Hello,

We build survey drones to order for surveyors and forestry offices, about 40 a year, and no two customers hang the same sensor underneath. We need a new airframe: an electric fixed-wing drone that takes off and lands vertically.

It should carry 1.5 kg of payload for 2.8 hours at 65 km/h, and weigh no more than 13 kg at take-off with that payload. For gusty clearings we want at least 1.5 times its weight in lift thrust. Payloads hang from four M4 screws on a 96 x 64 mm pattern, are up to 100 mm tall, and take 12 V, CAN and Ethernet. They must stay 50 mm clear of the ground. As standard it comes with a small stabilised camera that looks straight down for mapping, and obliquely at 45° in any direction.

Span may be 2.8 m at most. It travels in an estate car, so nothing may be longer than 1.6 m once it is taken apart, and hex keys must be enough to put it together. Batteries are changed in the field without tools. It stands on rough grass, on slopes up to 10°, works between 0 and 40 °C in full sun, and will be caught by showers. Somebody standing beside it must be able to stop every propeller, whatever the autopilot is doing.

Our workshop has mills, lathes, welding, sheet-metal bending, laser cutters, routers, vacuum forming and several kinds of 3D printing. Moulders, foundries, extruders, circuit board makers and the usual model and drone suppliers are within reach. We have no room for laminating.

Please tell us plainly where a target can't be met.

Kind regards

**Design reasoning**

**What the flight asks of the wing**

I start with a mass budget: 11.6 kg with the small camera, which is 12.8 kg with 1.5 kg of payload in its place. Two six-cell 25 Ah packs take 5.3 kg of that and give 44.4 V x 25 Ah = 1,110 Wh.

The layout comes first. A tail-sitter needs the fewest motors, but its wing of about half a square metre stands broadside to the wind at touchdown. At 8 m/s that is some 25 N sideways. Tilting the front rotors would save a cruise motor, but puts a moving joint under each rotor's full thrust, and a jammed one loses the aircraft. I choose four fixed lift rotors and a separate pusher at the tail. That leaves the nose free for the pitot and the belly for the payload. The V-tail steers with two surfaces and two servos.

The span is 2.5 m and the area 0.54 m². Adding up the pieces in the materials this shop can work, I get 12.9 kg with the camera and 14.1 kg with the payload, not the budget's 12.8. So all that follows is worked at 14.1 kg, or 138 N. At a lift coefficient of 1.3 it stalls at √(2 x 138 / (1.225 x 0.54 x 1.3)) = 17.9 m/s, which is 65 km/h. A fifth of margin would need about 0.77 m², a mean chord of 275 mm even at the full 2.8 m of span, and over 40% more skin to carry. I keep the smaller wing, and 80 km/h becomes the safe cruise.

**Rotors, booms and the wing root**

The lift propellers are 14 x 7 inch. Twelve-inch ones would need a sixth more hover power. Sixteen-inch ones would leave 26 mm between the rear blades and the trailing edge, where these leave 51. I estimate 57 N each at 10,500 rpm, 228 N in all. Hover needs 35 N each, about 8,200 rpm and 0.7 N m, against 0.8 N m rated. Full thrust takes 1.15 N m, or 1,260 W, from a 1,500 W motor. Two bearings on a 6 mm shaft carry each rotor, in direct drive.

In cruise the drag is about 12 N, so at 65% propeller efficiency the pusher needs some 335 W. Its 10-inch pitch must turn at 71 rev/s merely to keep up with 18 m/s, and there 335 W is 0.75 N m against 1.3 rated.

A front rotor bends its boom with 57 N x 0.373 m = 21 N m at the front screw. The 20 x 18 carbon tube alone would see 79 MPa. Printed nylon round it gives the shape, the leg and the motor pods. Two M5 screws clamp each boom through aluminium collars onto aluminium hardpoints round the tube, so no preload rests on nylon.

For turns and gusts I take 3 g. About 187 N then acts 0.51 m outboard of each root. Less some 20 N m for the wing's and boom's own weight, that leaves 75 N m. The 20 x 16 carbon joiner has a section modulus of 464 mm³, hence 162 MPa. Beyond the sleeve, the 14 x 11 spar alone would see about 42 N m / 167 mm³ = 250 MPa before the skins help. A 25 mm joiner in its sleeve would leave little over 1 mm of rib at the boom. An 8 mm pin sets the incidence, and a sprung plate snaps into a grooved pin to lock the wing. A button on top releases it, and the power and signal plug mates by itself.

The ailerons are the larger control surfaces, 370 mm long and about 50 mm deep behind the hinge. Full dynamic pressure at 80 km/h over all of that, acting at mid-depth, gives 0.14 N m. The servos are rated 0.35 and drive 1:1 through 18 mm arms. On the gimbal, 150 g hanging 10 mm off an axis asks 0.015 N m of a motor rated 0.05.

**Shells without a laminating room**

Printing the whole body and wing would mean a joint every few hundred millimetres, and 40 aircraft a year never justify injection moulds of this size. I form the skins from ASA in female tools. They need draft, a seam along the middle, and tolerance for uneven walls: the body comes out 1.1 mm thick on the flank and up to 2.3 at the seam. Its frames therefore lie in 0.6 mm of paste and are centred by lands on the flanks.

From root to aileron, the wing's 1 mm skins are bonded to rigid foam cores so that they cannot buckle; further out, ribs and a rear spar hold them. ASA grows far more than carbon. Over the 272 mm from root to boom, 30 K is about 0.8 mm, so the tubes are bonded in the root rib only.

Small sculpted pieces are nylon, sintered from powder: fairings, the root, boom and servo ribs, tail, control surfaces and booms. Frames are laser-cut plywood. Motor plates, the rear motors' risers and hardpoints are milled from 6061, collars and the pusher mount turned from it, and flat brackets laser-cut from 5052. Latch plates, lock pins, hatch bolts, springs and hinge wires are stainless. Motors, propellers, controllers, servos, batteries, avionics and carbon tube are bought.

**Current, leads and the stop button**

With the payload, hover draws about 64 A. All five motors at full power take about 185 A for seconds, through 200 A battery plugs. Each wing feeds two motors of 34 A, which makes 68 A at full thrust. A 70 A fuse would leave only 2 A, and a blown one stops both lift rotors of that wing. The fuse is therefore 80 A, which leaves 12 A and still protects the 90 A plugs. Plus and minus run side by side to spare the compass. The stop button closes a loop that holds the power board's transistor switch on. A pressed button, a broken core or a pulled plug cuts all five motor controllers without asking the autopilot. The gimbal's leads twist inside hollow shafts, so pan stops at 190° each way from dead ahead.

**Putting it together, and opening it again**

Frames go into one body half and the other closes over them. In the wing, cores go into the lower skin, the ribs on their tubes are lowered in, and the upper skin closes it. The heavy leads are plugged in through the open belly before the deck is screwed up from below. The deck drops out again, the radio shelf slides forward, and each lift motor lifts out on 72 mm of spare lead. Two levers free the hatch over the batteries, which have straps and pull loops.

**Against the brief**

- Payload mounting and supply: met, with four M4 on 96 x 64, 12 V, CAN and Ethernet.
- Take-off mass, 13 kg: missed, at 14.1. The excess is mostly in the shells.
- 2.8 hours at 65 km/h: missed. At about 395 W, after two minutes of hover and with a tenth in reserve, it would fly 2.3 hours; at 80 km/h, 1.8.
- 65 km/h cruise: missed with the payload, since that is its stalling speed. A wing for 65 km/h and packs for 2.8 hours would both add mass, so I ask you: would 14.1 kg and 1.8 hours at 80 km/h do?
- Lift thrust, 1.5: to be tested. It is 1.65, and 1.59 on the more loaded front pair, if the propellers give the 57 N that I estimate.
- Span 2.8 m: met, 2.5.
- Longest piece 1.6 m: met, 1.41 for the body with pitot and pusher motor.
- Hex keys only, batteries without tools: met. The wings latch by hand, one M3 set screw holds each tail panel, and levers, straps and pull loops free the packs. The pusher propeller, whose nut needs a spanner, stays on for travel.
- Payload clearance 50 mm: met, 74 under the camera and 70 under a 100 mm payload.
- Camera straight down and at 45° all round: met, as it tilts from -10 to 110° from straight down and pans through more than a full turn.
- Slope 10° and rough grass: to be tested. The centre of gravity lies 63 mm behind the toes and about 190 high, which gives 18° on firm ground. How much of that is lost when the toes sink in has to be tried.
- Heat, cold and showers: to be tested. The hatch has a gasket, low points drain and the boards are lacquered, but the motor pods are open below. Still to be worked out are how hot packs and boards get at 40 °C in full sun, what the packs give at 0 °C, and how the plugs in the pods stay dry.
- Stop button: missed. The circuit stops all five propellers, but the button lies on the spine between the rear rotors, whose tips pass 180 mm from it. Before release each wing tip needs a stop button in the same loop, over half a metre outside the blades. The five signal contacts of each wing plug are taken, so it needs two more for the loop. An added contact that opened in flight would stop every motor, and how to rule that out is still to be worked out.

Some places are also tight. The pusher's tips pass 29 mm above the ground, so the autopilot is set to stop it before touchdown. I estimate that full thrust tilts a rotor by 1.3°, which lowers a blade's tip by 178 x sin 1.3° = 4 mm. Standing straight on their plates, as the front ones do, the rear motors would hold their blades only about 7 mm above the arms, and a blade that strikes its arm throws splinters. For gusts and hard landings I want three times the tilt, 12 mm. So a 6 mm aluminium riser lifts each rear motor, which gives 13 mm at rest and 9 at full thrust. Trim takes some 10° of ruddervator near the stall. The wing and booms need a proof load before first flight. It must also confirm the rotors' tilt, since the 13 mm exceed the 12 by only one. The model doesn't have the stop buttons in the wing tips yet: it still has the single one on the spine, and five signal contacts in each wing plug.

design.py (build123d, millimetres) builds the pieces and their assembly, and ends with product, the parts list, where each made piece names the folder of its shop programs. Its other words: bodies: what moves as one, the first standing still; joins: how the copies of a body hold; joints: a tree, each at 0 in the pose drawn; stops: copies that meet at the end of a range; loops: pins that close a linkage; springs: their two ends; cables: drawn only; order: each copy with the way it comes from, and how far; show: about six seconds of the product at work; yearly: how many are made in a year; spec: the ratings, loads, sizes and flows of such a product; drives: what moves each axis; tools: tool points with their payload; balances: it walks, flies, swims or balances. Part 1 of 4:

FILE: design.py
"""Survey aircraft: four lift rotors on two booms, a tail pusher, a V-tail and a belly gimbal.
x runs toward the left wing tip, y aft from the boom screws, z up from the ground."""
import math
from functools import cache

from build123d import *


# ---- Walls and gaps
BODY_WALL, WING_WALL = 1.3, 1.0
NYLON, NYLON_THIN = 1.2, 0.9  # printed walls
PLY = 3  # frames and ribs
SEAM = 0.16  # bond line between two shells
BOND, WING_BOND, STRIP_BOND = 0.08, 0.12, 0.05  # glue under the body's and the wing's skin, and so much more under a strip
# A body half comes out 1.1 thick on its flank and up to 2.3 at its seam, so frames, sill and tail cone are bedded in paste
PASTE, SEAM_ROOM, LAND = 0.6, 0.6, 10  # their gap, so much more at the seam, and the width of the lands that centre them on the flanks
SLIP = 0.2  # play of a bonded tube or tab
STRIP_W, STRIP_ROOM, NOSE_LAP = 30, 2.8, 12  # strips lap the body's seam and the wing's leading edge from inside

# ---- Body: y, half width, belly, spine, height of the widest line
BODY = [(-436, 3, 133, 139, 136), (-433, 15, 124, 153, 138), (-425, 30, 114, 173, 142), (-405, 48, 104, 194, 147),
        (-360, 69, 94, 218, 152), (-280, 89, 90, 242, 161), (-180, 99, 90, 260, 170), (-60, 102, 92, 271, 176),
        (40, 100, 96, 274, 181), (160, 92, 110, 275, 190), (300, 77, 140, 273, 204), (450, 59, 176, 269, 221),
        (600, 42, 208, 266, 237), (720, 31, 219, 267, 243), (795, 27, 218, 272, 245)]
FULL = 2.35  # how square the sections are; 2 is an ellipse
LEAN = math.tan(math.radians(1.5))  # draft of each half from the seam
CONE_Y, CONE_LAP = 570, 14  # the tail cone is a piece of its own
TAIL_Y, THRUST_Z = BODY[-1][0], BODY[-1][4]
BAY_FRONT, BAY_REAR, DECK_Z, BAY_R = -85, 160, 170, 7  # payload notch in the belly
HATCH = Plane((0, -378, 178)).rotated((10, 0, 0))  # its side edges lie in this plane
HATCH_L, HATCH_GAP, HATCH_R, LEDGE, SILL_LAP, SILL_T, LAP_T = 262, 0.8, 2.5, 5, 9, 1.7, 1.6
SILL_LAND_YS = (35, 125, 215)
GASKET, GASKET_T, GASKET_SEAT = (1.2, 4.2), 2, 1.35  # foam tape on the ledge: from, to; free and squeezed thickness
STRIKER, RAMP = 4.5, 30  # how far a bolt's striker stands out from the ledge, and the slope that pushes the bolt back
BOLT_X, BOLT_Z, BOLT_D, BOLT_L, BOLT_TRAVEL = 48, 19, 6, 32, 5  # hatch bolts, in the hatch's plane
LEVER_Y, LEVER_D, LEVER_L, BOLT_SPRING_L = 245, 3, 28, 14
LEVER_SLOT, LEVER_PRESS = 3.8, 0.02
MAGNET_Y, MAGNET_Z, MAGNET_D, MAGNET_H, MAGNET_PAD_D = 21, 26, 15, 3, 19
STANCE = 5  # it stands nose down; the pitot and the lift rotors are set to its line of flight
PITOT_Z, PITOT_OUT, PITOT_L, PITOT_D, NOSE_HOLE = 134, 105, 150, 8, 14
PUCK_Y, PUCK_D, PUCK_H, PUCK_PAD_Z, PUCK_HOLE, STEM_D, STEM_H = 18, 60, 13, 277, 20, 30, 7
WHIPS = {"front": (139, 278), "rear": (494, 271)}  # y, top of the pad
WHIP_L, WHIP_KNEE, WHIP_LEAN, WHIP_HOLE, PAD_DEPTH = 150, 30, 40, 12, 7
BUTTON_X, BUTTON_Y, BUTTON_LEAN, BUTTON_D = -22, 408, 14, 8  # arming button
DRAIN_X, DRAIN_YS, DRAIN_D = 19, (-235, 170), 5  # at the low points of the battery bay and the rear body

# ---- Inside the body
NOSE_FRAME_Y, TRAY_FRAME_Y, TAIL_FRAME_Y, NOSE_LAND = -398, -285, 365, 84
WALL_X, WALL_TOP, TAB = 60, 250, 20
WALL_TAB_Z = 215
TRAY_Z, TRAY_W, TRAY_TIP, TRAY_TAB_X = 114, 124, -352, 30
PACK, PACK_Y, PACK_R, PACK_LOOP = (64, 200, 90), -195, 7, (16, 56, 22)  # six-cell 25 Ah pack, and the loop it is lifted by
PULL_LOOP = (8, 12.5, 30, 36)  # on each battery plug: width, radius of the eye, its reach, and its angle outboard
STOP_W, STOP_H, STOP_TAB_X = 80, 8, 24  # the cleat ahead of the packs
CUSHION, CUSHION_Z = (30, 40, 10), 150  # foam behind each pack: it takes packs from 198 to 204 long
STRAP_YS, STRAP_W, STRAP_T = (PACK_Y - 40, PACK_Y + 40), 20, 1.5
SHELF_Z, SHELF_W, SHELF_TAB, SHELF_LIP, LUG_T, LUG_Z = 196, 60, 40, 10, 4, 187  # it slides out forward
RAIL_W, RAIL_H, DECK_SCREW_YS = 9, 7, (-68, 38, 143)
PAYLOAD_PLATE, PAYLOAD_HOLES, PAYLOAD_OPENING = (108, 80, 1.52), (96, 64), 72  # a payload hangs on four M4 from below
BOARD_T, SPACER_H = 1.6, 5
BOARD, BOARD_Z, BOARD_HOLES = (112, 76), 215, (102, 66)  # the power board stands behind the front bulkhead
BOARD_PROPS = [(27, 24), (-27, 24), (0, -28)]  # posts that take the push of the plugs
MAIN_PLUG, MAIN_PINS, XT90, XT90_PINS = (38, 18), (19, 7), (22, 11), (11, 6)  # pins: pitch, hole
# x, y and turn on the board. One battery socket is the other's way round, so that the fields of their leads cancel
INLETS = [(-12, 16, 90), (12, 16, -90)]
OUTLETS = {"left wing": (-45, 17, -90), "right wing": (45, 17, -90), "pusher": (0, -17, 180)}
TAPS = {"avionics": (-50, -20), "sensors": (51, -21.4), "button": (44.3, -21.3)}
CONVERTER, CONVERTER_Y, CONVERTER_HOLES = (112, 64), -32, (102, 54)  # the converter board lies on the deck
SMALL_PLUGS = {"inlet": (-38, -25), "servos": (38, -25), "autopilot": (-51, 14), "backup": (51, 14), "payload": (-51, -7), "radio": (51, -7)}
REGULATOR, REGULATOR_AT = (22, 50, 12), (48, 38)
PILOT, PILOT_Y, PAD_T, PORT_XS, PORT_PITCH, SUPPLY_PORT_X = (95, 45, 35), 112, 3, (26, 39), 11, 36
RADIO, RADIO_Y = (36, 58, 14), 215
CRUISE_ESC, CRUISE_ESC_Y, CRUISE_PLUG = (36, 84, 18), 309, (24, 9, 12)
AIRSPEED, AIRSPEED_Y = (20, 20, 9), -340

# ---- Wing, measured from its chord plane
WING_Z, ROOT_X, TIP_X = 226, 118, 1150  # the upturned tip is a piece of its own
ROOT_EDGES, TIP_EDGES = (-108, 162), (38, 208)  # y of the leading and the trailing edge
UPPER = [(0, 0), (0, 0.05), (0.12, 0.115), (0.42, 0.14), (0.72, 0.07), (1, 0)]  # poles of the section, in chords
LOWER = [(0, 0), (0, -0.04), (0.1, -0.045), (0.4, -0.036), (0.72, -0.022), (1, 0)]
EVEN = [(0, 0), (0, 0.04), (0.15, 0.06), (0.45, 0.055), (1, 0)]  # the symmetric section of tail, fin and legs
EDGE = 0.9  # thickness of a printed trailing edge
TRIM = 2  # the formed skins are cut back to as blunt an edge
ROOT_GAP = 0.3  # a buffer holds the wing so far off the fairing, against its latch
# x, leading edge, trailing edge, height of the chord, swell of the top, swell of the underside
TIP = [(TIP_X, *TIP_EDGES, 0, 1, 1), (1175, 42, 209, 1, 1, 1), (1200, 54, 211, 6, 1, 1), (1222, 82, 214, 17, 1, 1.1),
       (1240, 130, 217, 30, 1, 1.3), (1250, 185, 220, 39, 1, 1.6)]
TIP_WALLS = (1, 1, 1.1, 1.2, 1.4, 1.6, 1.8, 1.8)  # in the tip's sections, which cut its skin ever more aslant
FAIRING = [(44, -115, 206, 0, 1.22, 1.8), (60, -115, 194, 0, 1.13, 1.7), (78, -114, 177, 0, 1.06, 1.45),
           (96, -112, 165, 0, 1.02, 1.12), (ROOT_X - ROOT_GAP, *ROOT_EDGES, 0, 1, 1)]
FAIRING_EDGE = [(74, -90), (63.5, -60), (56, -15), (63, 30), (74, 75), (81.5, 120)]  # it ends 0.8 thick on the body's back
JOINER, JOINER_D, JOINER_BORE, SLEEVE_D, SLEEVE_END = (22, 8), 20, 16, 22, 403  # y and z
SPAR, SPAR_D, SPAR_BORE, SPAR_END = (62, 5.5), 14, 11, 1008
PEG, PEG_D, PEG_L, PEG_BUSH = (-72, 6), 8, 36, (13, 8)  # incidence pin, and the diameter and length of its bush
BUSH_PLAY, BUSH_SLOT, BUSH_FLAT = 0.05, 1.2, 0.8  # a locating bush: play across its slot and along it, depth of its flat
BUFFER, BUFFER_AT, BUFFER_SQUEEZE = (8, 6), (46, 8), 0.9
PLUG, PLUG_AT, PLUG_NOSE, PLUG_FLOAT = (31, 11, 10), (-36, 8), 5, 0.8  # mixed power and signal plug; its socket floats so far each way
LEAD_IN, END_FLOAT, FRAME_WALL, FRAME_L, FRAME_LIP = 0.7, 0.3, 1, 5, (3.3, 1.6)  # a floating socket; its frame's lip: from the back, thickness
LEAD = (95, 6)  # way of the aileron servo's lead
RIB_XS, ROOT_WEB, ROOT_RIB_W, TIP_LAP = (920, 1000), 3, 10, 14
CORES, CORE_TAIL = {"inner": (148, 362), "outer": (408, 764)}, 28  # from x, to x; how far they end before the trailing edge
GROWTH = 1  # the boom rib moves so far with the skins along the carbon tubes, which are bonded in the root rib only
JOINER_L = 2 * SLEEVE_END + GROWTH
LATCH_X, LOCK_Z, LOCK_D, GROOVE_D, LOCK_L, LOCK_STUD = 107, 12, 7, 3.6, 18, 9.5
LOCK_PLAY, LATCH_PLAY = 1, 0.4  # round the pin, and beside the plate
LATCH_T, LATCH_W, LATCH_HOLE, LATCH_TRAVEL, LATCH_FOOT, LATCH_SPRING_L = 1.9, 13, 9, 2.7, 2, 9
KEEPER_Z, KEEPER_T, KEEPER_W, KEEPER_SCREW_YS = 25.5, 1.52, 9, (12, 42)
KEEPER_PLAY = 0.3  # round the keeper in its recess, which has a floor of its own
SPRING_D, SPRING_WIRE = 5, 0.5
AILERON_X, HINGE_Y, HINGE_Z, AILERON_R, AILERON_CUT = 780, 150, 3.8, (6, 7.2), 145
REAR_SPAR_Y = 138
HINGE_LUG, LUG_PLAY = (32, 6, 1.9), 0.6  # the aileron's middle hinge: reach, height, thickness
WIRE_GRIP = (8, 22)  # pliers reach the hinge wire here, under the wing tip

# ---- Servo linkage: x along the hinge, y aft, from the servo's output face
SERVO, SERVO_AXIS = (33, 30, 10), 7  # thin wing servo; its shaft lies 7 from the front end
ARM, ARM_X, ARM_T, ROD_L, EYE_T, WIRE_D = 18, 2, 2.66, 60, 3, 2
EYE_BUSH, EYE_PLAY = (3.2, 2.1, EYE_T + 0.4), 0.03  # the screw clamps it, and the rod end turns on it
HINGE_BUSH = (3, WIRE_D + 0.03, 3)  # bonded in with the wire in place
SERVO_LUGS, SERVO_LUG = [(-16.5, -10), (-16.5, 26)], (5.5, 1.5)  # diameter, thickness
COVER, COVER_T, COVER_SCREWS = (-41, 14, -13.5, 29.5), 1, [(x, y) for x in (-37, 10) for y in (-7, 23)]
WING_SERVO_X, WING_SERVO_DROP, TAIL_SERVO_X, TAIL_SERVO_DROP = 822, 2.6, 48, 0.8
THROW, DROOP = 25, 20

# ---- Booms: y, half width, underside, top
BOOM_X, TOE = 390, 1.4  # the booms spread toward the front
BOOM = [(-354, 13, 173, 193), (-335, 15, 171, 202), (-300, 16, 171, 205), (-200, 16, 174, 208), (-130, 16, 176, 212),
        (-95, 17, 177, 220), (-60, 17, 178, 231), (0, 17, 179, 236), (110, 17, 182, 236), (170, 16.5, 184, 224),
        (210, 16, 185, 220), (300, 15.5, 188, 221), (362, 15, 191, 221), (384, 13, 195, 215)]
BOOM_JOINTS, SPIGOT_L, SPIGOT_PLAY = (-140, 205), 8, 0.1  # a boom is printed in three lengths, keyed to each other
TUBE_D, TUBE_BORE, TUBE_Z, TUBE_CLIMB, TUBE_ENDS = 20, 18, 193.5, 1.5, (-302, 328)
BOOM_RIB_W, BOOM_SCREWS = 31, {"front": 0, "rear": 110}  # y of each M5 screw along the boom
COLLAR_D, COLLAR_CBORE, COLLAR_SEATS = 12, (9, 5.5), {"front": 37.5, "rear": 17.5}  # each screw's seat above its hardpoint
COLLAR_SHANK, COLLAR_FLANGE, FLANGE_TOPS, COLLAR_PILOT = 11, (18, 2.5), {"front": 31, "rear": 17.5}, (7.95, 4)
HARD_D, HARD_BORE, HARD_T, HARD_TOP, HARD_FILLET, HARD_SEAT = 25, 20.4, 12, 23.5, 5, (8, 4.5)  # a hardpoint rings the tube
CHEEK_T, CROSS_WEB, HARNESS_AT = 2.5, 5, (-10, 14.5)  # frames beside each hardpoint, webs at each collar, and the rear leads' place from the tube
BOOM_PLUG_Y, BOOM_PLUG_Z = -42, -9
ARM_VENT, ARM_VENT_AT = (15, 3.5), (43, 6)  # a slot in each flank: from the pod's middle, above the underside
SOLE_T, SOLE_TOE = 2, 10  # each foot has a toe
FOOT_DRAIN_D, FOOT_DRAIN_Y = 4, 13  # through foot and sole, so far behind the leading edge
LEG = [(SOLE_T, -53, -15, 2.6), (90, -74, -12, 2.1), (165, -94, -9, 1.9), (190, -108, 0, 1.8)]  # z, edges, swell
LEG_WEB_YS = (-80, -52)  # frames that lead the leg's load into the boom's flanks
PODS = {"front": (-373, 194), "rear": (403, 216)}  # y, top
POD_R, POD_H, POD_TOP_R, POD_FOOT_R = 35, 23, 31, 26
NECK_W, NECK_DROP, NECK_R = 18, 10, 3  # the leads' way through the pod's wall: width, its top under the pod's, corners
PLATE_D, PLATE_T, PLATE_SCREW_R, PLATE_VENT_R, PLATE_VENT_D, PLATE_BORE, PLATE_CBORE = 58, 5, 24.5, 17.5, 9, 10, (6.5, 2.5)
POD_SCREW_SEAT, MOTOR_SINK = 22.5, 6  # a front motor stands so deep in its pod
LIMITER_D, LIMITER_FLANGE, POD_PAD_W = 5, (7.5, 0.5), 11  # a steel sleeve takes each pod screw's preload off the nylon
LIFT_ESC, ESC_GAP, ESC_SINK, POD_OPENING = (52, 7), 1.5, (40, 6), 47  # the controller hangs under the plate, its fins out in the wash
PHASE_PLUG, PHASE_NOSE = 12, (10, 7.5)  # three-pole plug between motor and controller
SUPPLY_PLUG, SUPPLY_NOSE, SUPPLY_R, SUPPLY_NOTCH = (15, 6.5, 7), 5, 14, 24  # between harness and controller, in a notch of its case
MOTOR_D, MOTOR_H, MOTOR_HOLES, HUB_HOLES = 54, 30, 25, 12  # four M3 on 25; two M3 at 12
RISER_D, RISER_T = 34, 6  # lifts each rear motor, so that its blades clear the arm
PROP_R, PROP_PITCH, HUB_D, HUB_H, PROP_PLATE_T = 178, 178, 22, 6, 1.52  # 14 x 7 inch: 57 N at 10,500 rpm
# share of the radius, chord, thickness
BLADE = [(0.045, 15, 4.6), (0.12, 21, 4), (0.22, 33, 3.8), (0.33, 39, 3.6), (0.55, 37, 3.1), (0.8, 28, 2.3), (0.95, 18, 1.5), (1, 9, 0.9)]
# side, pod, direction of the blades, turn (1 is anticlockwise from above)
ROTORS = {"front left": (1, "front", 43, -1), "front right": (-1, "front", 79, 1),
          "rear left": (1, "rear", 149, 1), "rear right": (-1, "rear", 37, -1)}

# ---- Tail: along the panel, leading edge, trailing edge
VEE, VEE_Z, STUB_END = 32, 240, 50
TAIL_SET = 4  # the panels' noses are turned down against the wing, which trims it in cruise
PANEL = [(14, 576, 779), (STUB_END, 583, 782), (180, 626, 790), (318, 673, 799), (342, 690, 801), (356, 735, 803)]
RUDDER_AT, RUDDER_SWEEP, RUDDER_L, RUDDER_R = (66, 724), 9, 244, (5, 3.2)
TAIL_SPAR_Y, TAIL_SPAR_D, TAIL_SPAR_BORE, TAIL_SPAR_ENDS = 633, 10, 6, (4, 136)
TAIL_SPAR_SOCKET, TAIL_SPAR_PLAY, TAIL_MOUTH = 48, 0.2, 0.8  # its socket in the tail cone: depth, play, countersink
TAIL_WEB, TAIL_RIB_XS, CONE_RING_YS = ((136, 668), (320, 718)), (190, 255), (680, 745)
RUDDER_LUG, RUDDER_LUG_D = (146, 149), 4.4  # its middle hinge
TAIL_PEG_Y, TAIL_PEG_D, TAIL_PEG_L, TAIL_PEG_BUSH, TAIL_LOCK, TAIL_SCREW_L = 703, 4, 20, (8, 6), 43, 12
TAIL_PLUG, TAIL_LEAD_Y, TAIL_NOSE, TAIL_FLOAT = (13, 7, 8), 666, 4, 0.5  # three-pin servo plug
FIN = [(SOLE_T, 744, 782, 2.6), (100, 690, 776, 1.7), (195, 612, 768, 1.3), (232, 584, 766, 1.2)]  # z, edges, swell
MOUNT_D, MOUNT_L, MOUNT_WALL, MOUNT_BORE, MOUNT_VENT, MOUNT_SCREW_Y, MOUNT_SEAT = 46, 14, 4, 12, (6, 14), 8, 26
PUSHER_D, PUSHER_L, PUSHER_HOLES = 50, 50, 30  # four M4 on 30
PUSHER_R, PUSHER_PITCH, PUSHER_HUB = 216, 254, (28, 10)  # 17 x 10 inch on M8

# ---- Gimbal, from the middle of the camera ball
BALL_Y, BALL_Z, BALL_R = 38, 110, 36
PAN_AHEAD, PAN_TRAVEL = 180, 190  # it stands stowed, facing aft; its travel each way is centred on the nose
DAMPER_D, DAMPER_H, DAMPER_PITCH, CARRIER, CARRIER_T = 10, 15, 50, 64, 1.9
GIMBAL_D, GIMBAL_H, GIMBAL_HOLES, GIMBAL_BORE, LINK_T, PAN_BOSS = 35, 15, 20, 5, 6, 7
LEAD_BUSH_D, LEAD_BUSH_RIM = 7, (10, 1)  # lines the carrier's hole, where the leads twist
YOKE_Y, CHEEK_X, CAP_X, CAP_SCREW_Y = -44, 31, -17, 27
CAMERA, WINDOW_D, WINDOW_Z = (21, 26, 28), 24, -33
CONTROLLER, CONTROLLER_Y, PAYLOAD_PLUG = (30, 16, 7), 23, (16, 8, 7)

CLEAR = {2: 2.4, 2.2: 2.5, 3: 3.4, 4: 4.5, 5: 5.5}  # clearance holes
PILOT_HOLE = 1.7  # for a 2.2 tapping screw
INSERT_L = 4  # of an M3 heat-set insert
CUT, KEEP = Mode.SUBTRACT, Mode.INTERSECT
FAR = 2000


# ======== Shapes that several pieces share

def block(x0, x1, y0, y1, z0, z1):
    return Solid.make_box(x1 - x0, y1 - y0, z1 - z0, Plane((x0, y0, z0)))


def rod(d, start, end):
    way = Vector(end) - Vector(start)
    return Solid.make_cylinder(d / 2, way.length, Plane(start, z_dir=way))


def spanwise(d, at, x0, x1):
    return rod(d, (x0, *at), (x1, *at))


def upright(d, at, z0, z1):
    return rod(d, (*at, z0), (*at, z1))


def across(y):
    """The plane of a frame: sketch x and z, extrude forward from y."""
    return Plane.XZ.offset(-y)


def blend(rows, count):
    """Rows at even steps, on curves that pass through the given ones and never overshoot them."""
    steps = [math.hypot(b[0] - a[0], max(abs(v - u) for u, v in zip(a[1:], b[1:]))) for a, b in zip(rows, rows[1:])]
    rates = [[(v - u) / h for u, v in zip(a, b)] for a, b, h in zip(rows, rows[1:], steps)]
    slopes = [rates[0], *([2 * p * q / (p + q) if p * q > 0 else 0 for p, q in zip(a, b)] for a, b in zip(rates, rates[1:])), rates[-1]]
    out = []
    for i in range(count):
        s, k = i * sum(steps) / (count - 1), 0
        while k < len(steps) - 1 and s > steps[k]:
            s, k = s - steps[k], k + 1
        t, h = s / steps[k], steps[k]
        out.append([(1 + 2 * t) * (1 - t) ** 2 * a + t * (1 - t) ** 2 * h * p + t * t * (3 - 2 * t) * b + t * t * (t - 1) * h * q
                    for a, b, p, q in zip(rows[k], rows[k + 1], slopes[k], slopes[k + 1])])
    return out


def row_at(rows, x):
    a, b = next(((a, b) for a, b in zip(rows, rows[1:]) if x <= b[0]), rows[-2:])
    return [u + (v - u) * (x - a[0]) / (b[0] - a[0]) for u, v in zip(a, b)]


def inward(rows, wall):
    """The rows of a rounded body, moved in square to its skin."""
    out = []
    for k, (y, half, low, high, mid) in enumerate(rows):
        a, b = rows[max(k - 1, 0)], rows[min(k + 1, len(rows) - 1)]
        slopes = [way * (b[i] - a[i]) / (b[0] - a[0]) for i, way in ((1, 1), (2, -1), (3, 1))]
        mean = sum(slopes) / 3
        aft = wall * mean / math.hypot(1, mean)
        side, under, over = (wall * math.hypot(1, m) - m * aft for m in slopes)
        out.append((y + aft, half - side, low + under, high - over, mid))
    return out


def flank(half, low, high, mid, steps=16):
    """x and z down one side of a section, from spine to belly."""
    turns = [k * math.pi / steps for k in range(steps + 1)]
    rays = [(math.sin(t), math.cos(t), (abs(math.sin(t)) ** FULL + abs(math.cos(t)) ** FULL) ** (-1 / FULL)) for t in turns]
    return [(half * r * s, mid + r * c * ((high - mid if c > 0 else mid - low) - LEAN * half * r * s)) for s, c, r in rays]


def oval(y, half, low, high, mid):
    """A section of the body or a boom, across y."""
    side, pace = flank(half, low, high, mid), half * math.pi / 16
    return Wire([Edge.make_spline([Vector(way * x, y, z) for x, z in side], [Vector(way * out, 0, -LEAN) * pace for out in (1, -1)],
                                  parameters=list(range(17)), scale=False) for way in (1, -1)])


@cache
def body_rows(inset=0.0, count=60):
    return inward(blend(BODY, count), inset)


@cache
def hull(inset=0.0):
    """The body from nose to tail face, so far under its skin."""
    return Solid.make_loft([oval(*row) for row in body_rows(inset)])


UNDER_SKIN, LINING = BODY_WALL + BOND, BODY_WALL + PASTE


def frame_row(y, inset):
    """The narrowest section between y and y + PLY."""
    a, b = (row_at(body_rows(inset, 400), at) for at in (y, y + PLY))
    return min(a[1], b[1]), max(a[2], b[2]), min(a[3], b[3]), (a[4] + b[4]) / 2


def frame_face(y, room=SEAM_ROOM, lands=(0.3, 0.7), land=LAND):
    """A frame's outline, as a sketch in x and z. Flats leave room for the seam or its strips; lands stand at such shares of its height."""
    bedded, landed = (Face(Plane.XZ.to_local_coords(oval(0, *frame_row(y, inset)))) for inset in (LINING, UNDER_SKIN))
    _, low, high, _ = frame_row(y, LINING)
    with BuildSketch(mode=Mode.PRIVATE) as outline:
        add(bedded & block(-FAR, FAR, low + room, high - room, -1, 1))
        for z in (low + share * (high - low) for share in lands):
            add(landed & block(-FAR, FAR, z - land / 2, z + land / 2, -1, 1))
    return outline.sketch


def skin_z(x, y):
    """Height of the body's back."""
    return row_at(flank(*row_at(body_rows(0.0, 400), y)[1:], 120)[:61], abs(x))[1]


def foil_point(poles, t, nose, tail, inset=0.0, swell=1.0, edge=0.0):
    """y and z on one side of an aerofoil, so far under its skin."""
    side = math.copysign(1, poles[1][1])
    net = [(nose + u * (tail - nose), v * swell * (tail - nose) + side * edge / 2 * (u == 1)) for u, v in poles]
    mix = lambda pts: [sum(math.comb(len(pts) - 1, i) * t ** i * (1 - t) ** (len(pts) - 1 - i) * p[c] for i, p in enumerate(pts)) for c in (0, 1)]
    (y, z), (dy, dz) = mix(net), mix([(b[0] - a[0], b[1] - a[1]) for a, b in zip(net, net[1:])])
    step = side * inset / math.hypot(dy, dz)
    return y + step * dz, z - step * dy


def foil_side(x, poles, nose, tail, inset=0.0, swell=1.0, edge=0.0, upto=1.0, z=0.0):
    ts = [k / 16 for k in range(17)]
    points = [foil_point(poles, t * upto, nose, tail, inset, swell, edge) for t in ts]
    return Edge.make_spline([Vector(x, y, z + h) for y, h in points], parameters=ts)


def foil(x, nose, tail, z=0.0, over=1.0, under=1.0, inset=0.0, upto=1.0, sides=(UPPER, LOWER), edge=EDGE):
    """A whole aerofoil across x; upto ends it short of the trailing edge."""
    top, bottom = (foil_side(x, poles, nose, tail, inset, swell, edge, upto, z) for poles, swell in zip(sides, (over, under)))
    return Wire([top, Edge.make_line(top @ 1, bottom @ 1), bottom])


def even_foil(x, nose, tail, swell=1.0, inset=0.0, upto=1.0):
    return foil(x, nose, tail, 0, swell, swell, inset, upto, (EVEN, [(u, -v) for u, v in EVEN]))


def wing_edges(x):
    return row_at([(ROOT_X, *ROOT_EDGES), (TIP_X, *TIP_EDGES)], x)[1:]


def wing_height(poles, x, y, inset=0.0):
    """Height of one side of the wing above its chord plane."""
    return row_at([foil_point(poles, k / 200, *wing_edges(x), inset) for k in range(2, 201)], y)[1] + math.copysign(SEAM / 2, poles[1][1])


def wing_half(poles, x0, x1):
    """The outside of the upper or the lower skin, closed by its parting face."""
    curves = [foil_side(x, poles, *wing_edges(x), z=math.copysign(SEAM / 2, poles[1][1])) for x in (x0, x1)]
    return Solid.make_loft([Wire([c, Edge.make_line(c @ 1, c @ 0)]) for c in curves], True)


def wing_skin(poles):
    """One formed skin from root to tip, before it is routed."""
    side, wires = math.copysign(1, poles[1][1]), []
    for x in (ROOT_X, TIP_X):
        edges, t0, t1 = wing_edges(x), 0.5, 1.0
        for _ in range(40):  # where the inside runs out on the parting face
            t = (t0 + t1) / 2
            t0, t1 = (t, t1) if side * foil_point(poles, t, *edges, WING_WALL)[1] > 0 else (t0, t)
        outer, inner = (foil_side(x, poles, *edges, inset, upto=end, z=side * SEAM / 2) for inset, end in ((0, 1), (WING_WALL, t)))
        wires.append(Wire([outer, Edge.make_line(outer @ 1, inner @ 1), inner, Edge.make_line(inner @ 0, outer @ 0)]))
    return Solid.make_loft(wires, True)


RIB_INSET = WING_WALL + WING_BOND - SEAM / 2


def wing_room(x0, x1, more=0.0, upto=0.88):
    """What fits between the wing's skins."""
    return Solid.make_loft([foil(x, *wing_edges(x), inset=RIB_INSET + more, upto=upto, edge=0) for x in (x0, x1)], True)


def mirrored(part):
    """The right-hand piece of a left-hand one."""
    with BuildPart() as right:
        add(part.mirror(Plane.YZ))
    return right.part


def opposite(place, flip="y"):
    """The place on the right that answers one on the left, for a piece that is symmetric along (or mirrored in) its axis flip."""
    plane, over = Plane(place), lambda v: Vector(-v.X, v.Y, v.Z)
    return Plane(over(plane.origin), over(plane.x_dir) * (-1 if flip == "x" else 1), over(plane.z_dir) * (-1 if flip == "z" else 1)).location


def both(*places, flip="y"):
    return [*places, *(opposite(place, flip) for place in places)]


def facing(at, way):
    """A place whose z points that way."""
    return Plane(at, z_dir=way).location


def circle_of(radius, count, start=0):
    return [(radius * math.cos(a), radius * math.sin(a)) for a in (math.radians(start + 360 * k / count) for k in range(count))]


def corners(x, y):
    return [(sx * x / 2, sy * y / 2) for sx in (1, -1) for sy in (1, -1)]


def turned(profile):
    """A round piece about z from its half section of (radius, z)."""
    with BuildPart() as piece:
        with BuildSketch(Plane.XZ):
            Polygon(*profile, align=None)
        revolve(axis=Axis.Z)
    return piece.part


def tube(d, bore, length):
    with BuildPart() as piece:
        with BuildSketch():
            Circle(d / 2)
            if bore:
                Circle(bore / 2, mode=CUT)
        extrude(amount=length)
    return piece.part


def window(plane, u0, u1, v0, v1, radius, depth=FAR):
    """A rounded opening, cut square to a plane on both its sides."""
    face = Face(Wire.make_rect(u1 - u0, v1 - v0)).moved(Pos((u0 + u1) / 2, (v0 + v1) / 2, -depth / 2))
    return Solid.extrude(plane * face.fillet_2d(radius, face.vertices()), plane.z_dir * depth)


# ======== Body shell

HATCH_SIDE = Plane(HATCH.origin, x_dir=HATCH.y_dir, z_dir=(1, 0, 0))  # the hatch, seen from the left
JOINER_AT = (JOINER[0], WING_Z + JOINER[1])
SIDE_HOLES = [(SLEEVE_D + 2 * SLIP, JOINER_AT), (25, (PLUG_AT[0], WING_Z + PLUG_AT[1]))]  # sleeve, and wing harness with its XT90
SPINE_HOLES = [(PUCK_HOLE, PUCK_Y), *((WHIP_HOLE, y) for y, _ in WHIPS.values())]
BUTTON = Plane((BUTTON_X, BUTTON_Y, skin_z(BUTTON_X, BUTTON_Y))).rotated((0, -BUTTON_LEAN, 0))
NOSE_Y = BODY[0][0]
NOSE = Plane((0, NOSE_Y, PITOT_Z)).rotated((STANCE - 90, 0, 0))  # z runs aft along the pitot


@cache
def make_left_body_half():
    with BuildPart() as half:
        add(hull() & block(SEAM / 2, FAR, -FAR, CONE_Y - SEAM, 0, FAR))
        add(hull(BODY_WALL), mode=CUT)
        add(window(HATCH_SIDE, 0, HATCH_L, 0, 200, HATCH_R), mode=CUT)
        add(window(Plane.YZ, BAY_FRONT, BAY_REAR, 0, DECK_Z, BAY_R), mode=CUT)
        add([spanwise(d, at, 0, FAR) for d, at in SIDE_HOLES], mode=CUT)
        add([upright(d, (0, y), skin_z(0, y) - 10, FAR) for d, y in SPINE_HOLES], mode=CUT)
        add(NOSE * upright(NOSE_HOLE, (0, 0), -5, 10), mode=CUT)
        add([upright(DRAIN_D, (DRAIN_X, y), 0, DECK_Z) for y in DRAIN_YS], mode=CUT)
    return half.part


def make_right_body_half():
    with BuildPart() as half:
        add(mirrored(make_left_body_half()))
        add(BUTTON * upright(BUTTON_D + SLIP, (0, 0), -8, 8), mode=CUT)
    return half.part


@cache
def hatch_hull(inset=0.0):
    """The body in the hatch's own coordinates."""
    return hull(inset).transform_shape(HATCH.forward_transform)


LEVER_HOLE = (LEVER_D + BOLT_TRAVEL + 0.5, LEVER_Y - BOLT_TRAVEL / 2)  # diameter, y


def make_hatch():
    with BuildPart() as hatch:
        add(hatch_hull() & block(-FAR, FAR, HATCH_GAP, HATCH_L - HATCH_GAP, HATCH_GAP, FAR))
        add(hatch_hull(BODY_WALL), mode=CUT)
        add([upright(LEVER_HOLE[0], (s * BOLT_X, LEVER_HOLE[1]), 0, FAR) for s in (1, -1)], mode=CUT)
    return hatch.part


# ======== Wing skins

WING_SERVO = Plane((WING_SERVO_X, HINGE_Y - math.sqrt(ROD_L ** 2 - WING_SERVO_DROP ** 2), HINGE_Z - WING_SERVO_DROP))
AILERON_WINDOW = (AILERON_X, TIP_X + 20, AILERON_CUT, 300)
SERVO_WINDOW = tuple(at + v + gap for at, v, gap in zip((WING_SERVO_X,) * 2 + (WING_SERVO.origin.Y,) * 2, COVER, (-0.5, 0.5) * 2))
FLOAT_ROOM = PLUG_FLOAT + 0.5
PLUG_WINDOW = tuple(at + way * (size / 2 + FLOAT_ROOM) for at, size in ((BOOM_X, PLUG[1]), (BOOM_PLUG_Y, PLUG[0])) for way in (-1, 1))
ROUTED_R = 2
TRIM_LINE = [(x, wing_edges(x)[1] - TRIM) for x in (ROOT_X - 10, AILERON_X + ROUTED_R)]
COLLAR_AT = {end: (BOOM_X - y * math.sin(math.radians(TOE)), y * math.cos(math.radians(TOE))) for end, y in BOOM_SCREWS.items()}
UPPER_HOLES = [(COLLAR_D + 0.5, at) for at in COLLAR_AT.values()]
LOWER_HOLES = [(COLLAR_SHANK + 0.5, at) for at in COLLAR_AT.values()]


def routed_skin(poles, windows, holes):
    with BuildPart() as skin:
        add(wing_skin(poles))
        add([window(Plane.XY, *w, ROUTED_R, 100) for w in windows], mode=CUT)
        add([upright(d, at, -50, 50) for d, at in holes], mode=CUT)
        with BuildSketch():
            Polygon(*TRIM_LINE, *[(x, y + 10) for x, y in TRIM_LINE[::-1]], align=None)
        extrude(amount=5, both=True, mode=CUT)
    return skin.part


@cache
def make_left_upper_skin():
    return routed_skin(UPPER, [AILERON_WINDOW], UPPER_HOLES)


@cache
def make_left_lower_skin():
    return routed_skin(LOWER, [AILERON_WINDOW, SERVO_WINDOW, PLUG_WINDOW], LOWER_HOLES)


def make_right_upper_skin():
    return mirrored(make_left_upper_skin())


def make_right_lower_skin():
    return mirrored(make_left_lower_skin())


# ======== Hatch sill, bolts, seam strips, pads and bushes

BOLT_TIP, STRIKER_Y = HATCH_L - LEDGE - 0.5, HATCH_L - LEDGE - STRIKER
BOLT_FLOOR = BOLT_TIP - BOLT_L - BOLT_SPRING_L


def ledge_band(outer, inner):
    """A band round the hatch's opening, between two distances from its edge."""
    ring = lambda d, depth: window(Plane.YZ, d, HATCH_L - d, d, depth, HATCH_R + d)
    return ring(outer, 200) - ring(inner, 220)


def make_hatch_sill():
    """Its ledge has a groove for the gasket; the bolts slide down the ramps of its strikers and snap into them."""
    foot = BOLT_Z + BOLT_D / 2 + 1.7
    ramp = [(STRIKER_Y, BOLT_Z - 6.5), (HATCH_L + 1, BOLT_Z - 6.5), (HATCH_L + 1, 60), (HATCH_L - LEDGE, 60),
            (HATCH_L - LEDGE, foot + STRIKER / math.tan(math.radians(RAMP))), (STRIKER_Y, foot)]
    with BuildPart() as sill:
        add(hatch_hull(LINING) & block(-FAR, FAR, -SILL_LAP, HATCH_L + SILL_LAP, -SILL_LAP, FAR))
        add([hatch_hull(UNDER_SKIN) & block(-FAR, FAR, y, y + LAND, -SILL_LAP, -1) for y in SILL_LAND_YS])
        add([block(-LAND, LAND, y, y + SILL_LAP + 1, 0, FAR) - hatch_hull(LINING + SEAM_ROOM) for y in (-SILL_LAP - 1, HATCH_L)], mode=CUT)
        with BuildPart(mode=CUT):
            add(hatch_hull(LINING + SILL_T) & block(-FAR, FAR, -20, HATCH_L + 20, -20, FAR))
            add(block(-8, 8, 0, LEDGE, MAGNET_Z - 5, FAR), mode=CUT)
        add(window(Plane.YZ, LEDGE, HATCH_L - LEDGE, LEDGE, 200, HATCH_R + LEDGE), mode=CUT)
        with BuildPart():
            with BuildSketch(Plane.YZ.offset(BOLT_X), Plane.YZ.offset(-BOLT_X)):
                Polygon(*ramp, align=None)
            extrude(amount=6.5, both=True)
            add(hatch_hull(LINING + SILL_T - 0.5), mode=KEEP)
        add(ledge_band(*GASKET) - hatch_hull(BODY_WALL + GASKET_SEAT), mode=CUT)
        add([block(-7, 7, 2, MAGNET_Y, MAGNET_Z - 4.5, MAGNET_Z), upright(MAGNET_PAD_D, (0, MAGNET_Y), MAGNET_Z - 4.5, MAGNET_Z)])
        add(upright(MAGNET_D + SLIP, (0, MAGNET_Y), MAGNET_Z - MAGNET_H, MAGNET_Z), mode=CUT)
        mouth = turned([(0, 0), (BOLT_D / 2 + 0.7, 0), (BOLT_D / 2 + 0.2, 1.5), (BOLT_D / 2 + 0.2, 12), (0, 12)])
        add([facing((x, STRIKER_Y, BOLT_Z), (0, 1, 0)) * mouth for x in (BOLT_X, -BOLT_X)], mode=CUT)
    return sill.part


def make_hatch_gasket():
    """Foam tape, laid round the ledge; the shut hatch squeezes it by a third."""
    floor = BODY_WALL + GASKET_SEAT
    with BuildPart() as gasket:
        add(ledge_band(GASKET[0] + 0.1, GASKET[1] - 0.1))
        add(hatch_hull(floor - GASKET_T), mode=KEEP)
        add(hatch_hull(floor), mode=CUT)
    return gasket.part


def make_bolt_guide():
    """Rain that enters by the levers runs down the bores, and out of two spouts beside the packs."""
    rear = STRIKER_Y - 0.5
    spouts = lambda d: [rod(d, (s * BOLT_X, BOLT_FLOOR + 4, BOLT_Z - 1.5), (s * (PACK[0] + 8), BOLT_FLOOR + 4, BOLT_Z - 9)) for s in (1, -1)]
    with BuildPart() as guide:
        add([*(block(x - 5, x + 5, BOLT_FLOOR - 2, rear, BOLT_Z - 5, FAR) for x in (BOLT_X, -BOLT_X)), *spouts(6)])
        add(block(-BOLT_X, BOLT_X, BOLT_FLOOR - 2, BOLT_FLOOR + 12, BOLT_Z, FAR) - hatch_hull(UNDER_SKIN + LAP_T))
        add(hatch_hull(UNDER_SKIN), mode=KEEP)
        add(spouts(3.5), mode=CUT)
        for x in (BOLT_X, -BOLT_X):
            add(rod(BOLT_D + 0.4, (x, BOLT_FLOOR, BOLT_Z), (x, rear, BOLT_Z)), mode=CUT)
            add(block(x - LEVER_SLOT / 2, x + LEVER_SLOT / 2, LEVER_Y - BOLT_TRAVEL - LEVER_D / 2, LEVER_Y + LEVER_D / 2, BOLT_Z, FAR), mode=CUT)
    return guide.part


def make_magnet_pad():
    with BuildPart() as pad:
        add(upright(MAGNET_PAD_D, (0, MAGNET_Y), MAGNET_Z + 0.1, 60) & hatch_hull(UNDER_SKIN))
        add(upright(MAGNET_D + SLIP, (0, MAGNET_Y), MAGNET_Z, MAGNET_Z + 0.1 + MAGNET_H), mode=CUT)
    return pad.part


BOLT_PROFILE = [(0, 0), (BOLT_D / 2 - 0.3, 0), (BOLT_D / 2, 0.3), (BOLT_D / 2, BOLT_L - 1), (BOLT_D / 2 - 1, BOLT_L), (0, BOLT_L)]
LEVER_AT = LEVER_Y - BOLT_TIP + BOLT_L


def make_hatch_bolt():
    with BuildPart() as bolt:
        add(turned(BOLT_PROFILE))
        add(rod(LEVER_D - LEVER_PRESS, (-BOLT_D, 0, LEVER_AT), (BOLT_D, 0, LEVER_AT)), mode=CUT)
    return bolt.part


REAR_STRIP_YS = (BAY_REAR + PLY + 7, CONE_Y - CONE_LAP - 8)


def seam_strip(y0, y1, spine):
    """Lies inside the seam along the spine or the belly, and is bonded to both halves. It is limber, and follows the wall as that comes."""
    middle = row_at(BODY, (y0 + y1) / 2)[4]
    with BuildPart() as strip:
        add(hull(UNDER_SKIN + STRIP_BOND) & block(-STRIP_W / 2, STRIP_W / 2, y0, y1, *((middle + 30, FAR) if spine else (0, middle + 10))))
        add(hull(UNDER_SKIN + STRIP_BOND + NYLON_THIN), mode=CUT)
        add([upright(d + SLIP, (0, y), 250, FAR) for d, y in SPINE_HOLES], mode=CUT)
    return strip.part


def make_front_keel_strip():
    return seam_strip(NOSE_FRAME_Y + PLY + 1, BAY_FRONT - PLY - 1, False)


def make_rear_keel_strip():
    return seam_strip(*REAR_STRIP_YS, False)


def make_front_spine_strip():
    return seam_strip(BAY_FRONT + 1, BAY_REAR - 1, True)


def make_rear_spine_strip():
    return seam_strip(*REAR_STRIP_YS, True)


def spine_pad(y, top, d, hole, bore):
    """A flat seat on the body's back, with a spigot through the seam."""
    with BuildPart() as pad:
        add(Solid.make_cone(d / 2 + 8, d / 2, 8, Plane((0, y, top - 8))) - hull())
        add(upright(hole - SLIP, (0, y), top - PAD_DEPTH, top))
        add(upright(bore, (0, y), top - PAD_DEPTH, top), mode=CUT)
    return pad.part


def make_puck_pad():
    return spine_pad(PUCK_Y, PUCK_PAD_Z, STEM_D + 6, PUCK_HOLE, 10.3)


def make_front_whip_pad():
    return spine_pad(*WHIPS["front"], 15, WHIP_HOLE, 6.5)  # SMA bulkhead hole


def make_rear_whip_pad():
    return spine_pad(*WHIPS["rear"], 15, WHIP_HOLE, 6.5)  # SMA bulkhead hole


STEM_BORE = 10.2
STEM_PROFILE = [(STEM_BORE / 2, 0), (STEM_D / 2, 0), (STEM_D / 2, STEM_H - 0.5), (STEM_D / 2 - 0.5, STEM_H), (STEM_BORE / 2, STEM_H)]


def make_puck_stem():
    return turned(STEM_PROFILE)


def make_nose_bush():
    """Lines the inside of the nose and carries the pitot."""
    with BuildPart() as bush:
        add(hull(LINING + SEAM_ROOM) & NOSE * upright(28, (0, 0), 0, 8))
        add(NOSE * turned([(0, -4), (5, -4), (NOSE_HOLE / 2 - 0.15, 0), (NOSE_HOLE / 2 - 0.15, 14), (0, 14)]))
        add(NOSE * upright(PITOT_D + SLIP, (0, 0), -4, 14), mode=CUT)
    return bush.part



def slots(places, w, h):
    with Locations(*places):
        Rectangle(w + SLIP, h + SLIP, mode=CUT)


WALL_SLOTS = [(s * (WALL_X + PLY / 2), WALL_TAB_Z) for s in (1, -1)]
SENSOR_LEAD = (78, 192)
BOARD_MOUNTS, CONVERTER_MOUNTS = [*corners(*BOARD_HOLES), *BOARD_PROPS], corners(*CONVERTER_HOLES)


def make_front_bulkhead():
    with BuildPart() as frame:
        with BuildSketch(across(BAY_FRONT)):
            add(frame_face(BAY_FRONT - PLY))
            slots(WALL_SLOTS, PLY, TAB)
            slots([(s * TRAY_TAB_X, TRAY_Z + PLY / 2) for s in (1, -1)], TAB, PLY)
            with Locations(SENSOR_LEAD):
                Circle(5, mode=CUT)
            with Locations((0, BOARD_Z + INLETS[0][1])):  # the battery sockets stand through it
                RectangleRounded(2 * INLETS[1][0] + MAIN_PLUG[1] + 1, MAIN_PLUG[0] + 1, 1, mode=CUT)
            with Locations(*[(-x, BOARD_Z + y) for x, y in BOARD_MOUNTS]):
                Circle(CLEAR[3] / 2, mode=CUT)
        extrude(amount=PLY)
    return frame.part


def make_rear_bulkhead():
    with BuildPart() as frame:
        with BuildSketch(across(BAY_REAR + PLY)):
            add(frame_face(BAY_REAR))
            slots(WALL_SLOTS, PLY, TAB)
            with Locations((0, SHELF_Z)):  # the shelf lies on its sill
                RectangleRounded(96, 61, 16, align=(Align.CENTER, Align.MIN), mode=CUT)
            with Locations((0, LUG_Z)):
                Circle(CLEAR[3] / 2, mode=CUT)
            with Locations((0, DECK_Z - 8)), GridLocations(30, 0, 3, 1):  # cooling air for the rear body
                SlotOverall(22, 6, mode=CUT)
        extrude(amount=PLY)
    return frame.part


def make_tail_frame():
    with BuildPart() as frame:
        with BuildSketch(across(TAIL_FRAME_Y + PLY)):
            add(frame_face(TAIL_FRAME_Y, STRIP_ROOM))
            slots([(0, SHELF_Z + PLY / 2)], SHELF_TAB, PLY)
            with Locations((0, 230)):
                RectangleRounded(86, 50, 20, mode=CUT)
        extrude(amount=PLY)
    return frame.part


def make_nose_frame():
    """It is pushed forward until it seats in the taper of the nose, on all of both flanks."""
    with BuildPart() as frame:
        with BuildSketch(across(NOSE_FRAME_Y + PLY)):
            add(frame_face(NOSE_FRAME_Y, lands=[0.5], land=NOSE_LAND))
            with Locations((0, PITOT_Z + (NOSE_FRAME_Y + PLY / 2 - NOSE_Y) * math.tan(math.radians(STANCE)))):
                Circle(PITOT_D / 2 + SLIP, mode=CUT)
            with Locations((27, 140), (-27, 140), (0, 172)):
                Circle(15, mode=CUT)
        extrude(amount=PLY)
    return frame.part


def make_tray_frame():
    with BuildPart() as frame:
        with BuildSketch(across(TRAY_FRAME_Y + PLY)):
            add(frame_face(TRAY_FRAME_Y, STRIP_ROOM, lands=[0.07]))
            with Locations((0, TRAY_Z)):
                Rectangle(300, 300, align=(Align.CENTER, Align.MIN), mode=CUT)
                Rectangle(TAB, 2 * PLY)
            with Locations((0, TRAY_Z - 6)):
                Rectangle(96, 12)
                Rectangle(96, 60, mode=KEEP)
        extrude(amount=PLY)
    return frame.part


def make_side_wall():
    low = DECK_Z + PLY
    with BuildPart() as wall:
        with BuildSketch(Plane.YZ):
            with Locations(((BAY_FRONT + BAY_REAR) / 2, (low + WALL_TOP) / 2)):
                Rectangle(BAY_REAR - BAY_FRONT, WALL_TOP - low)
            with Locations((BAY_FRONT, WALL_TAB_Z), (BAY_REAR, WALL_TAB_Z)):
                Rectangle(2 * PLY, TAB)
            with Locations(JOINER_AT):
                RectangleRounded(60, 42, 10)
                Circle((SLEEVE_D + SLIP) / 2, mode=CUT)
            with Locations((PLUG_AT[0] - 2, 214), (98, 212)):
                RectangleRounded(66, 54, 12, mode=CUT)
        extrude(amount=PLY)
    return wall.part


STOP_Y = PACK_Y - PACK[1] / 2 - PLY / 2


def make_battery_stop():
    with BuildPart() as stop:
        with BuildSketch():
            Rectangle(STOP_W, STOP_H, align=(Align.CENTER, Align.MIN))
            with GridLocations(2 * STOP_TAB_X, 0, 2, 1):
                Rectangle(TAB, 2 * PLY)
        extrude(amount=PLY / 2, both=True)
    return stop.part


def make_battery_cushion():
    with BuildPart() as cushion:
        with BuildSketch():
            RectangleRounded(*CUSHION[:2], 4)
        extrude(amount=CUSHION[2])
    return cushion.part

def make_battery_tray():
    rear, front = BAY_FRONT - PLY, PACK_Y - PACK[1] / 2 + 12
    with BuildPart() as tray:
        with BuildSketch():
            edge = [(TRAY_W / 2, rear), (TRAY_W / 2, front + 30), (TRAY_W / 2 - 8, front), (16, TRAY_TIP)]
            Polygon(*[(-x, y) for x, y in edge], *edge[::-1], align=None)
            with Locations((TRAY_TAB_X, rear), (-TRAY_TAB_X, rear)):
                Rectangle(TAB, 2 * PLY)
            slots([(0, TRAY_FRAME_Y + PLY / 2), *((s * STOP_TAB_X, STOP_Y) for s in (1, -1))], TAB, PLY)
            with Locations((0, PACK_Y + 14)), GridLocations(56, 80, 2, 2):
                SlotOverall(62, 26, rotation=90, mode=CUT)
        extrude(amount=PLY)
    return tray.part


def make_shelf():
    """Carries radio and cruise controller. Its tongue enters the tail frame, and one screw holds its front."""
    front, rear = BAY_REAR - SHELF_LIP, TAIL_FRAME_Y - 0.5
    with BuildPart() as shelf:
        with BuildSketch():
            edge = [(SHELF_W / 2, front), (SHELF_W / 2, rear), (SHELF_TAB / 2, rear), (SHELF_TAB / 2, rear + PLY + 1), (SHELF_TAB / 2 - 3, rear + PLY + 4)]
            Polygon(*edge, *[(-x, y) for x, y in edge[::-1]], align=None)
            with Locations((0, 255)):
                Circle(9, mode=CUT)
        extrude(amount=PLY)
    return shelf.part


def make_shelf_lug():
    with BuildPart() as lug:
        add([block(-12, 12, BAY_REAR - LUG_T, BAY_REAR, LUG_Z - 6, SHELF_Z), block(-12, 12, BAY_REAR - SHELF_LIP, BAY_REAR, SHELF_Z - 3, SHELF_Z)])
        add(rod(CLEAR[3], (0, BAY_REAR - LUG_T, LUG_Z), (0, BAY_REAR, LUG_Z)), mode=CUT)
    return lug.part


RAIL_X = WALL_X + PLY + RAIL_W / 2
DECK_SCREWS = [(s * RAIL_X, y) for s in (1, -1) for y in DECK_SCREW_YS]
CONVERTER_POSTS = [(x, y + CONVERTER_Y) for x, y in CONVERTER_MOUNTS]
PAYLOAD_SCREWS = [(x, y + BALL_Y) for x, y in corners(*PAYLOAD_HOLES)]
DAMPERS = [(x, y + BALL_Y) for x, y in corners(DAMPER_PITCH, DAMPER_PITCH)]


def make_deck():
    """The roof of the notch: it carries the avionics above and the payload below."""
    ys = [BAY_FRONT + 9, 0, 80, BAY_REAR - 9]
    width = lambda y: row_at([(-z, x) for x, z in flank(*row_at(body_rows(BODY_WALL + 0.8, 400), y)[1:], 120)[60:]], -DECK_Z)[1]
    edge = [(round(width(y), 1), y) for y in ys]
    edge = [(edge[0][0] - 6, BAY_FRONT + 0.5), *edge, (edge[-1][0] - 6, BAY_REAR - 0.5)]
    with BuildPart() as deck:
        with BuildSketch():
            Polygon(*edge, *[(-x, y) for x, y in edge[::-1]], align=None)
            with Locations(*DECK_SCREWS, *CONVERTER_POSTS):
                Circle(CLEAR[3] / 2, mode=CUT)
            with Locations(*PAYLOAD_SCREWS):
                Circle(CLEAR[4] / 2, mode=CUT)
            with Locations((0, BALL_Y)):
                RectangleRounded(PAYLOAD_OPENING, PAYLOAD_OPENING, 10, mode=CUT)
        extrude(amount=PLY)
    return deck.part


def make_deck_rail():
    with BuildPart() as rail:
        add(block(-RAIL_W / 2, RAIL_W / 2, BAY_FRONT + 2, BAY_REAR - 2, 0, RAIL_H))
        for a, b in zip(DECK_SCREW_YS, DECK_SCREW_YS[1:]):
            add(block(2 - RAIL_W / 2, RAIL_W / 2 - 2, a + 8, b - 8, 2, RAIL_H), mode=CUT)
        with Locations(*[(0, y, RAIL_H) for y in DECK_SCREW_YS]):
            Hole(2)
    return rail.part


def make_autopilot_pad():
    with BuildPart() as pad:
        with BuildSketch():
            RectangleRounded(PILOT[0] - 4, PILOT[1] - 4, 4)
        extrude(amount=PAD_T)
    return pad.part


def make_power_board():
    with BuildPart() as board:
        with BuildSketch():
            RectangleRounded(*BOARD, 3)
            with Locations(*BOARD_MOUNTS):
                Circle(1.6, mode=CUT)
            for places, (pitch, d) in ((INLETS, MAIN_PINS), (OUTLETS.values(), XT90_PINS)):
                with Locations(*[Location((x, y), turn) for x, y, turn in places]), GridLocations(pitch, 0, 2, 1):
                    Circle(d / 2, mode=CUT)
        extrude(amount=BOARD_T)
    return board.part


def make_converter_board():
    with BuildPart() as board:
        with BuildSketch():
            RectangleRounded(*CONVERTER, 3)
            with Locations(*CONVERTER_MOUNTS):
                Circle(1.6, mode=CUT)
        extrude(amount=BOARD_T)
    return board.part


# ======== Wing root and latch

def around(size, more, z0, z1):
    """A plug's section, so much larger each way."""
    return block(-size[0] / 2 - more, size[0] / 2 + more, -size[1] / 2 - more, size[1] / 2 + more, z0, z1)


def plug_window(place, depth, size=PLUG):
    return place * around(size, SLIP / 2, -depth, depth)


def plug_collar(place, z0, z1):
    return place * around(PLUG, 1.5, z0, z1)


def socket_seat(place, size=PLUG, play=PLUG_FLOAT):
    """Takes the frame of a floating socket, down to a shoulder."""
    return [place * around(size, play + FRAME_WALL + SLIP / 2, -size[2], 5), place * around(size, play + SLIP / 2, -size[2] - 2, 0)]


def socket_collar(place, size=PLUG, play=PLUG_FLOAT, front=0):
    return place * around(size, play + FRAME_WALL + 1.3, -size[2] - NYLON, front)


def bush_blank(size, play=0.0):
    """The outside of a locating bush, its mouth at z = 0; the flat clocks its slot."""
    (d, length), r = size, (size[0] + play) / 2
    return upright(d + play, (0, 0), -length, 0) - block(-d, d, r - BUSH_FLAT, d, -length, 0)


ROOT_PLUG = Plane((ROOT_X, *PLUG_AT), x_dir=(0, 1, 0), z_dir=(1, 0, 0))
BOOM_PLUG = Plane((BOOM_X, BOOM_PLUG_Y, BOOM_PLUG_Z), x_dir=(0, 1, 0), z_dir=(0, 0, -1))
PEG_SEAT = Plane((ROOT_X - ROOT_GAP, *PEG), x_dir=(0, 1, 0), z_dir=(1, 0, 0))
BUFFER_X = ROOT_X + BUFFER_SQUEEZE - BUFFER[1]
SPRING_FLOOR = LATCH_FOOT - LATCH_SPRING_L
KEEPER_YS = (-LATCH_W / 2 - 3, KEEPER_SCREW_YS[1] + 4.5)


@cache
def make_left_fairing():
    """The joiner and the slotted bush locate the wing, and the socket floats to meet its plug. The buffer presses the lock pin
    against the latch plate, and that against the outboard wall of its slot; the wing is pushed in to latch it or to free it."""
    rows = blend(FAIRING, 9)
    outside = Solid.make_loft([foil(*row) for row in rows])
    ends = [[rows[0][0] - 2, *rows[0][1:]], *rows[1:-1], [ROOT_X - ROOT_WEB, *rows[-1][1:]]]
    half, front, rear = KEEPER_W / 2 + KEEPER_PLAY, KEEPER_YS[0] - KEEPER_PLAY, KEEPER_YS[1] + KEEPER_PLAY
    with BuildPart() as fairing:
        add(outside)
        with BuildPart(mode=CUT):  # the room inside, less its bosses
            add(Solid.make_loft([foil(*row, inset=NYLON + 0.1, upto=0.93) for row in ends]))
            add([spanwise(SLEEVE_D + 3.2, JOINER, 60, ROOT_X), PEG_SEAT * upright(PEG_BUSH[0] + 4.2, (0, 0), -PEG_BUSH[1] - NYLON, 0),
                 spanwise(BUFFER[0] + 3.4, BUFFER_AT, BUFFER_X - 1.5, ROOT_X), socket_collar(ROOT_PLUG), block(LATCH_X - 5.5, ROOT_X, -9, 9, -20, 40),
                 block(LATCH_X - half - NYLON, ROOT_X, front - NYLON, rear, KEEPER_Z - NYLON, 40)], mode=CUT)
        add(block(LATCH_X - 3.5, LATCH_X + 3.5, 7, KEEPER_YS[1], KEEPER_Z - 7, KEEPER_Z))
        add(hull().moved(Pos(0, 0, -WING_Z)), mode=CUT)
        with BuildSketch(Plane.XY.offset(10)):
            with BuildLine():
                Spline(*FAIRING_EDGE)
                Polyline(FAIRING_EDGE[-1], (0, FAIRING_EDGE[-1][1]), (0, FAIRING_EDGE[0][1]), FAIRING_EDGE[0])
            make_face()
        extrude(amount=50, mode=CUT)
        add([spanwise(SLEEVE_D + SLIP, JOINER, 40, ROOT_X), PEG_SEAT * bush_blank(PEG_BUSH, SLIP), spanwise(PEG_D + 2, PEG, ROOT_X - 17, ROOT_X), *socket_seat(ROOT_PLUG),
             spanwise(BUFFER[0] + 1, BUFFER_AT, BUFFER_X, ROOT_X), spanwise(LOCK_D + LOCK_PLAY, (0, LOCK_Z), LATCH_X - 9, ROOT_X)], mode=CUT)
        add(block(LATCH_X - LATCH_T / 2 - LATCH_PLAY, LATCH_X + LATCH_T / 2, -LATCH_W / 2 - 0.2, LATCH_W / 2 + 0.2, LATCH_FOOT - LATCH_TRAVEL - 1, 40), mode=CUT)
        add(upright(SPRING_D + 0.6, (LATCH_X, 0), SPRING_FLOOR, 40), mode=CUT)
        add(block(LATCH_X - half, LATCH_X + half, front, rear, KEEPER_Z, 40), mode=CUT)
        add([upright(PILOT_HOLE, (LATCH_X, y), KEEPER_Z - 6, KEEPER_Z) for y in KEEPER_SCREW_YS], mode=CUT)
    return fairing.part


BUTTON_Z, BUTTON_H, TANG_W = KEEPER_Z + KEEPER_T + LATCH_TRAVEL, 3.5, 4


def make_latch_plate():
    """Sketch x is the wing's y, sketch y its z. The spring lifts the hole's lower edge into the lock pin's groove."""
    with BuildPart() as plate:
        with BuildSketch():
            with Locations((0, LATCH_FOOT)):
                Rectangle(LATCH_W, KEEPER_Z - LATCH_FOOT, align=(Align.CENTER, Align.MIN))
                Rectangle(3, 6)
                Rectangle(TANG_W, BUTTON_Z + 2.5 - LATCH_FOOT, align=(Align.CENTER, Align.MIN))
            with Locations((0, LOCK_Z - GROOVE_D / 2 - 0.05 + LATCH_HOLE / 2)):
                Circle(LATCH_HOLE / 2, mode=CUT)
        extrude(amount=LATCH_T / 2, both=True)
    return plate.part


def make_latch_keeper():
    with BuildPart() as keeper:
        with BuildSketch():
            with Locations((0, sum(KEEPER_YS) / 2)):
                RectangleRounded(KEEPER_W, KEEPER_YS[1] - KEEPER_YS[0], 3)
            Rectangle(LATCH_T + 2 * LATCH_PLAY, TANG_W + 0.5, mode=CUT)
            with Locations(*[(0, y) for y in KEEPER_SCREW_YS]):
                Circle(CLEAR[2.2] / 2, mode=CUT)
        extrude(amount=KEEPER_T)
    return keeper.part


def make_latch_button():
    with BuildPart() as button:
        add(upright(8, (0, 0), 0, BUTTON_H))
        fillet(button.edges().sort_by(Axis.Z)[-1], 1)
        add(block(-LATCH_T / 2 - 0.1, LATCH_T / 2 + 0.1, -TANG_W / 2 - 0.1, TANG_W / 2 + 0.1, 0, 2.5), mode=CUT)
    return button.part


GROOVE, TOMMY = (ROOT_X - LATCH_X - LATCH_T / 2 - 0.7, ROOT_X - LATCH_X + LATCH_T / 2), (2, 5)  # the tommy hole: diameter, z
LOCK_PROFILE = [(0, -LOCK_STUD), (1.5, -LOCK_STUD), (2, 0.5 - LOCK_STUD), (2, -2), (1.5, -2), (1.5, 0), (LOCK_D / 2, 0), (LOCK_D / 2, GROOVE[0]),
                (GROOVE_D / 2, GROOVE[0]), (GROOVE_D / 2, GROOVE[1]), (LOCK_D / 2, GROOVE[1]), (LOCK_D / 2, LOCK_L - 4), (1, LOCK_L), (0, LOCK_L)]


def make_lock_pin():
    """Its cone pushes the latch plate down; the M4 stud takes a lock nut behind the root rib."""
    with BuildPart() as pin:
        add(turned(LOCK_PROFILE))
        add(spanwise(TOMMY[0], (0, TOMMY[1]), -LOCK_D, LOCK_D), mode=CUT)
    return pin.part
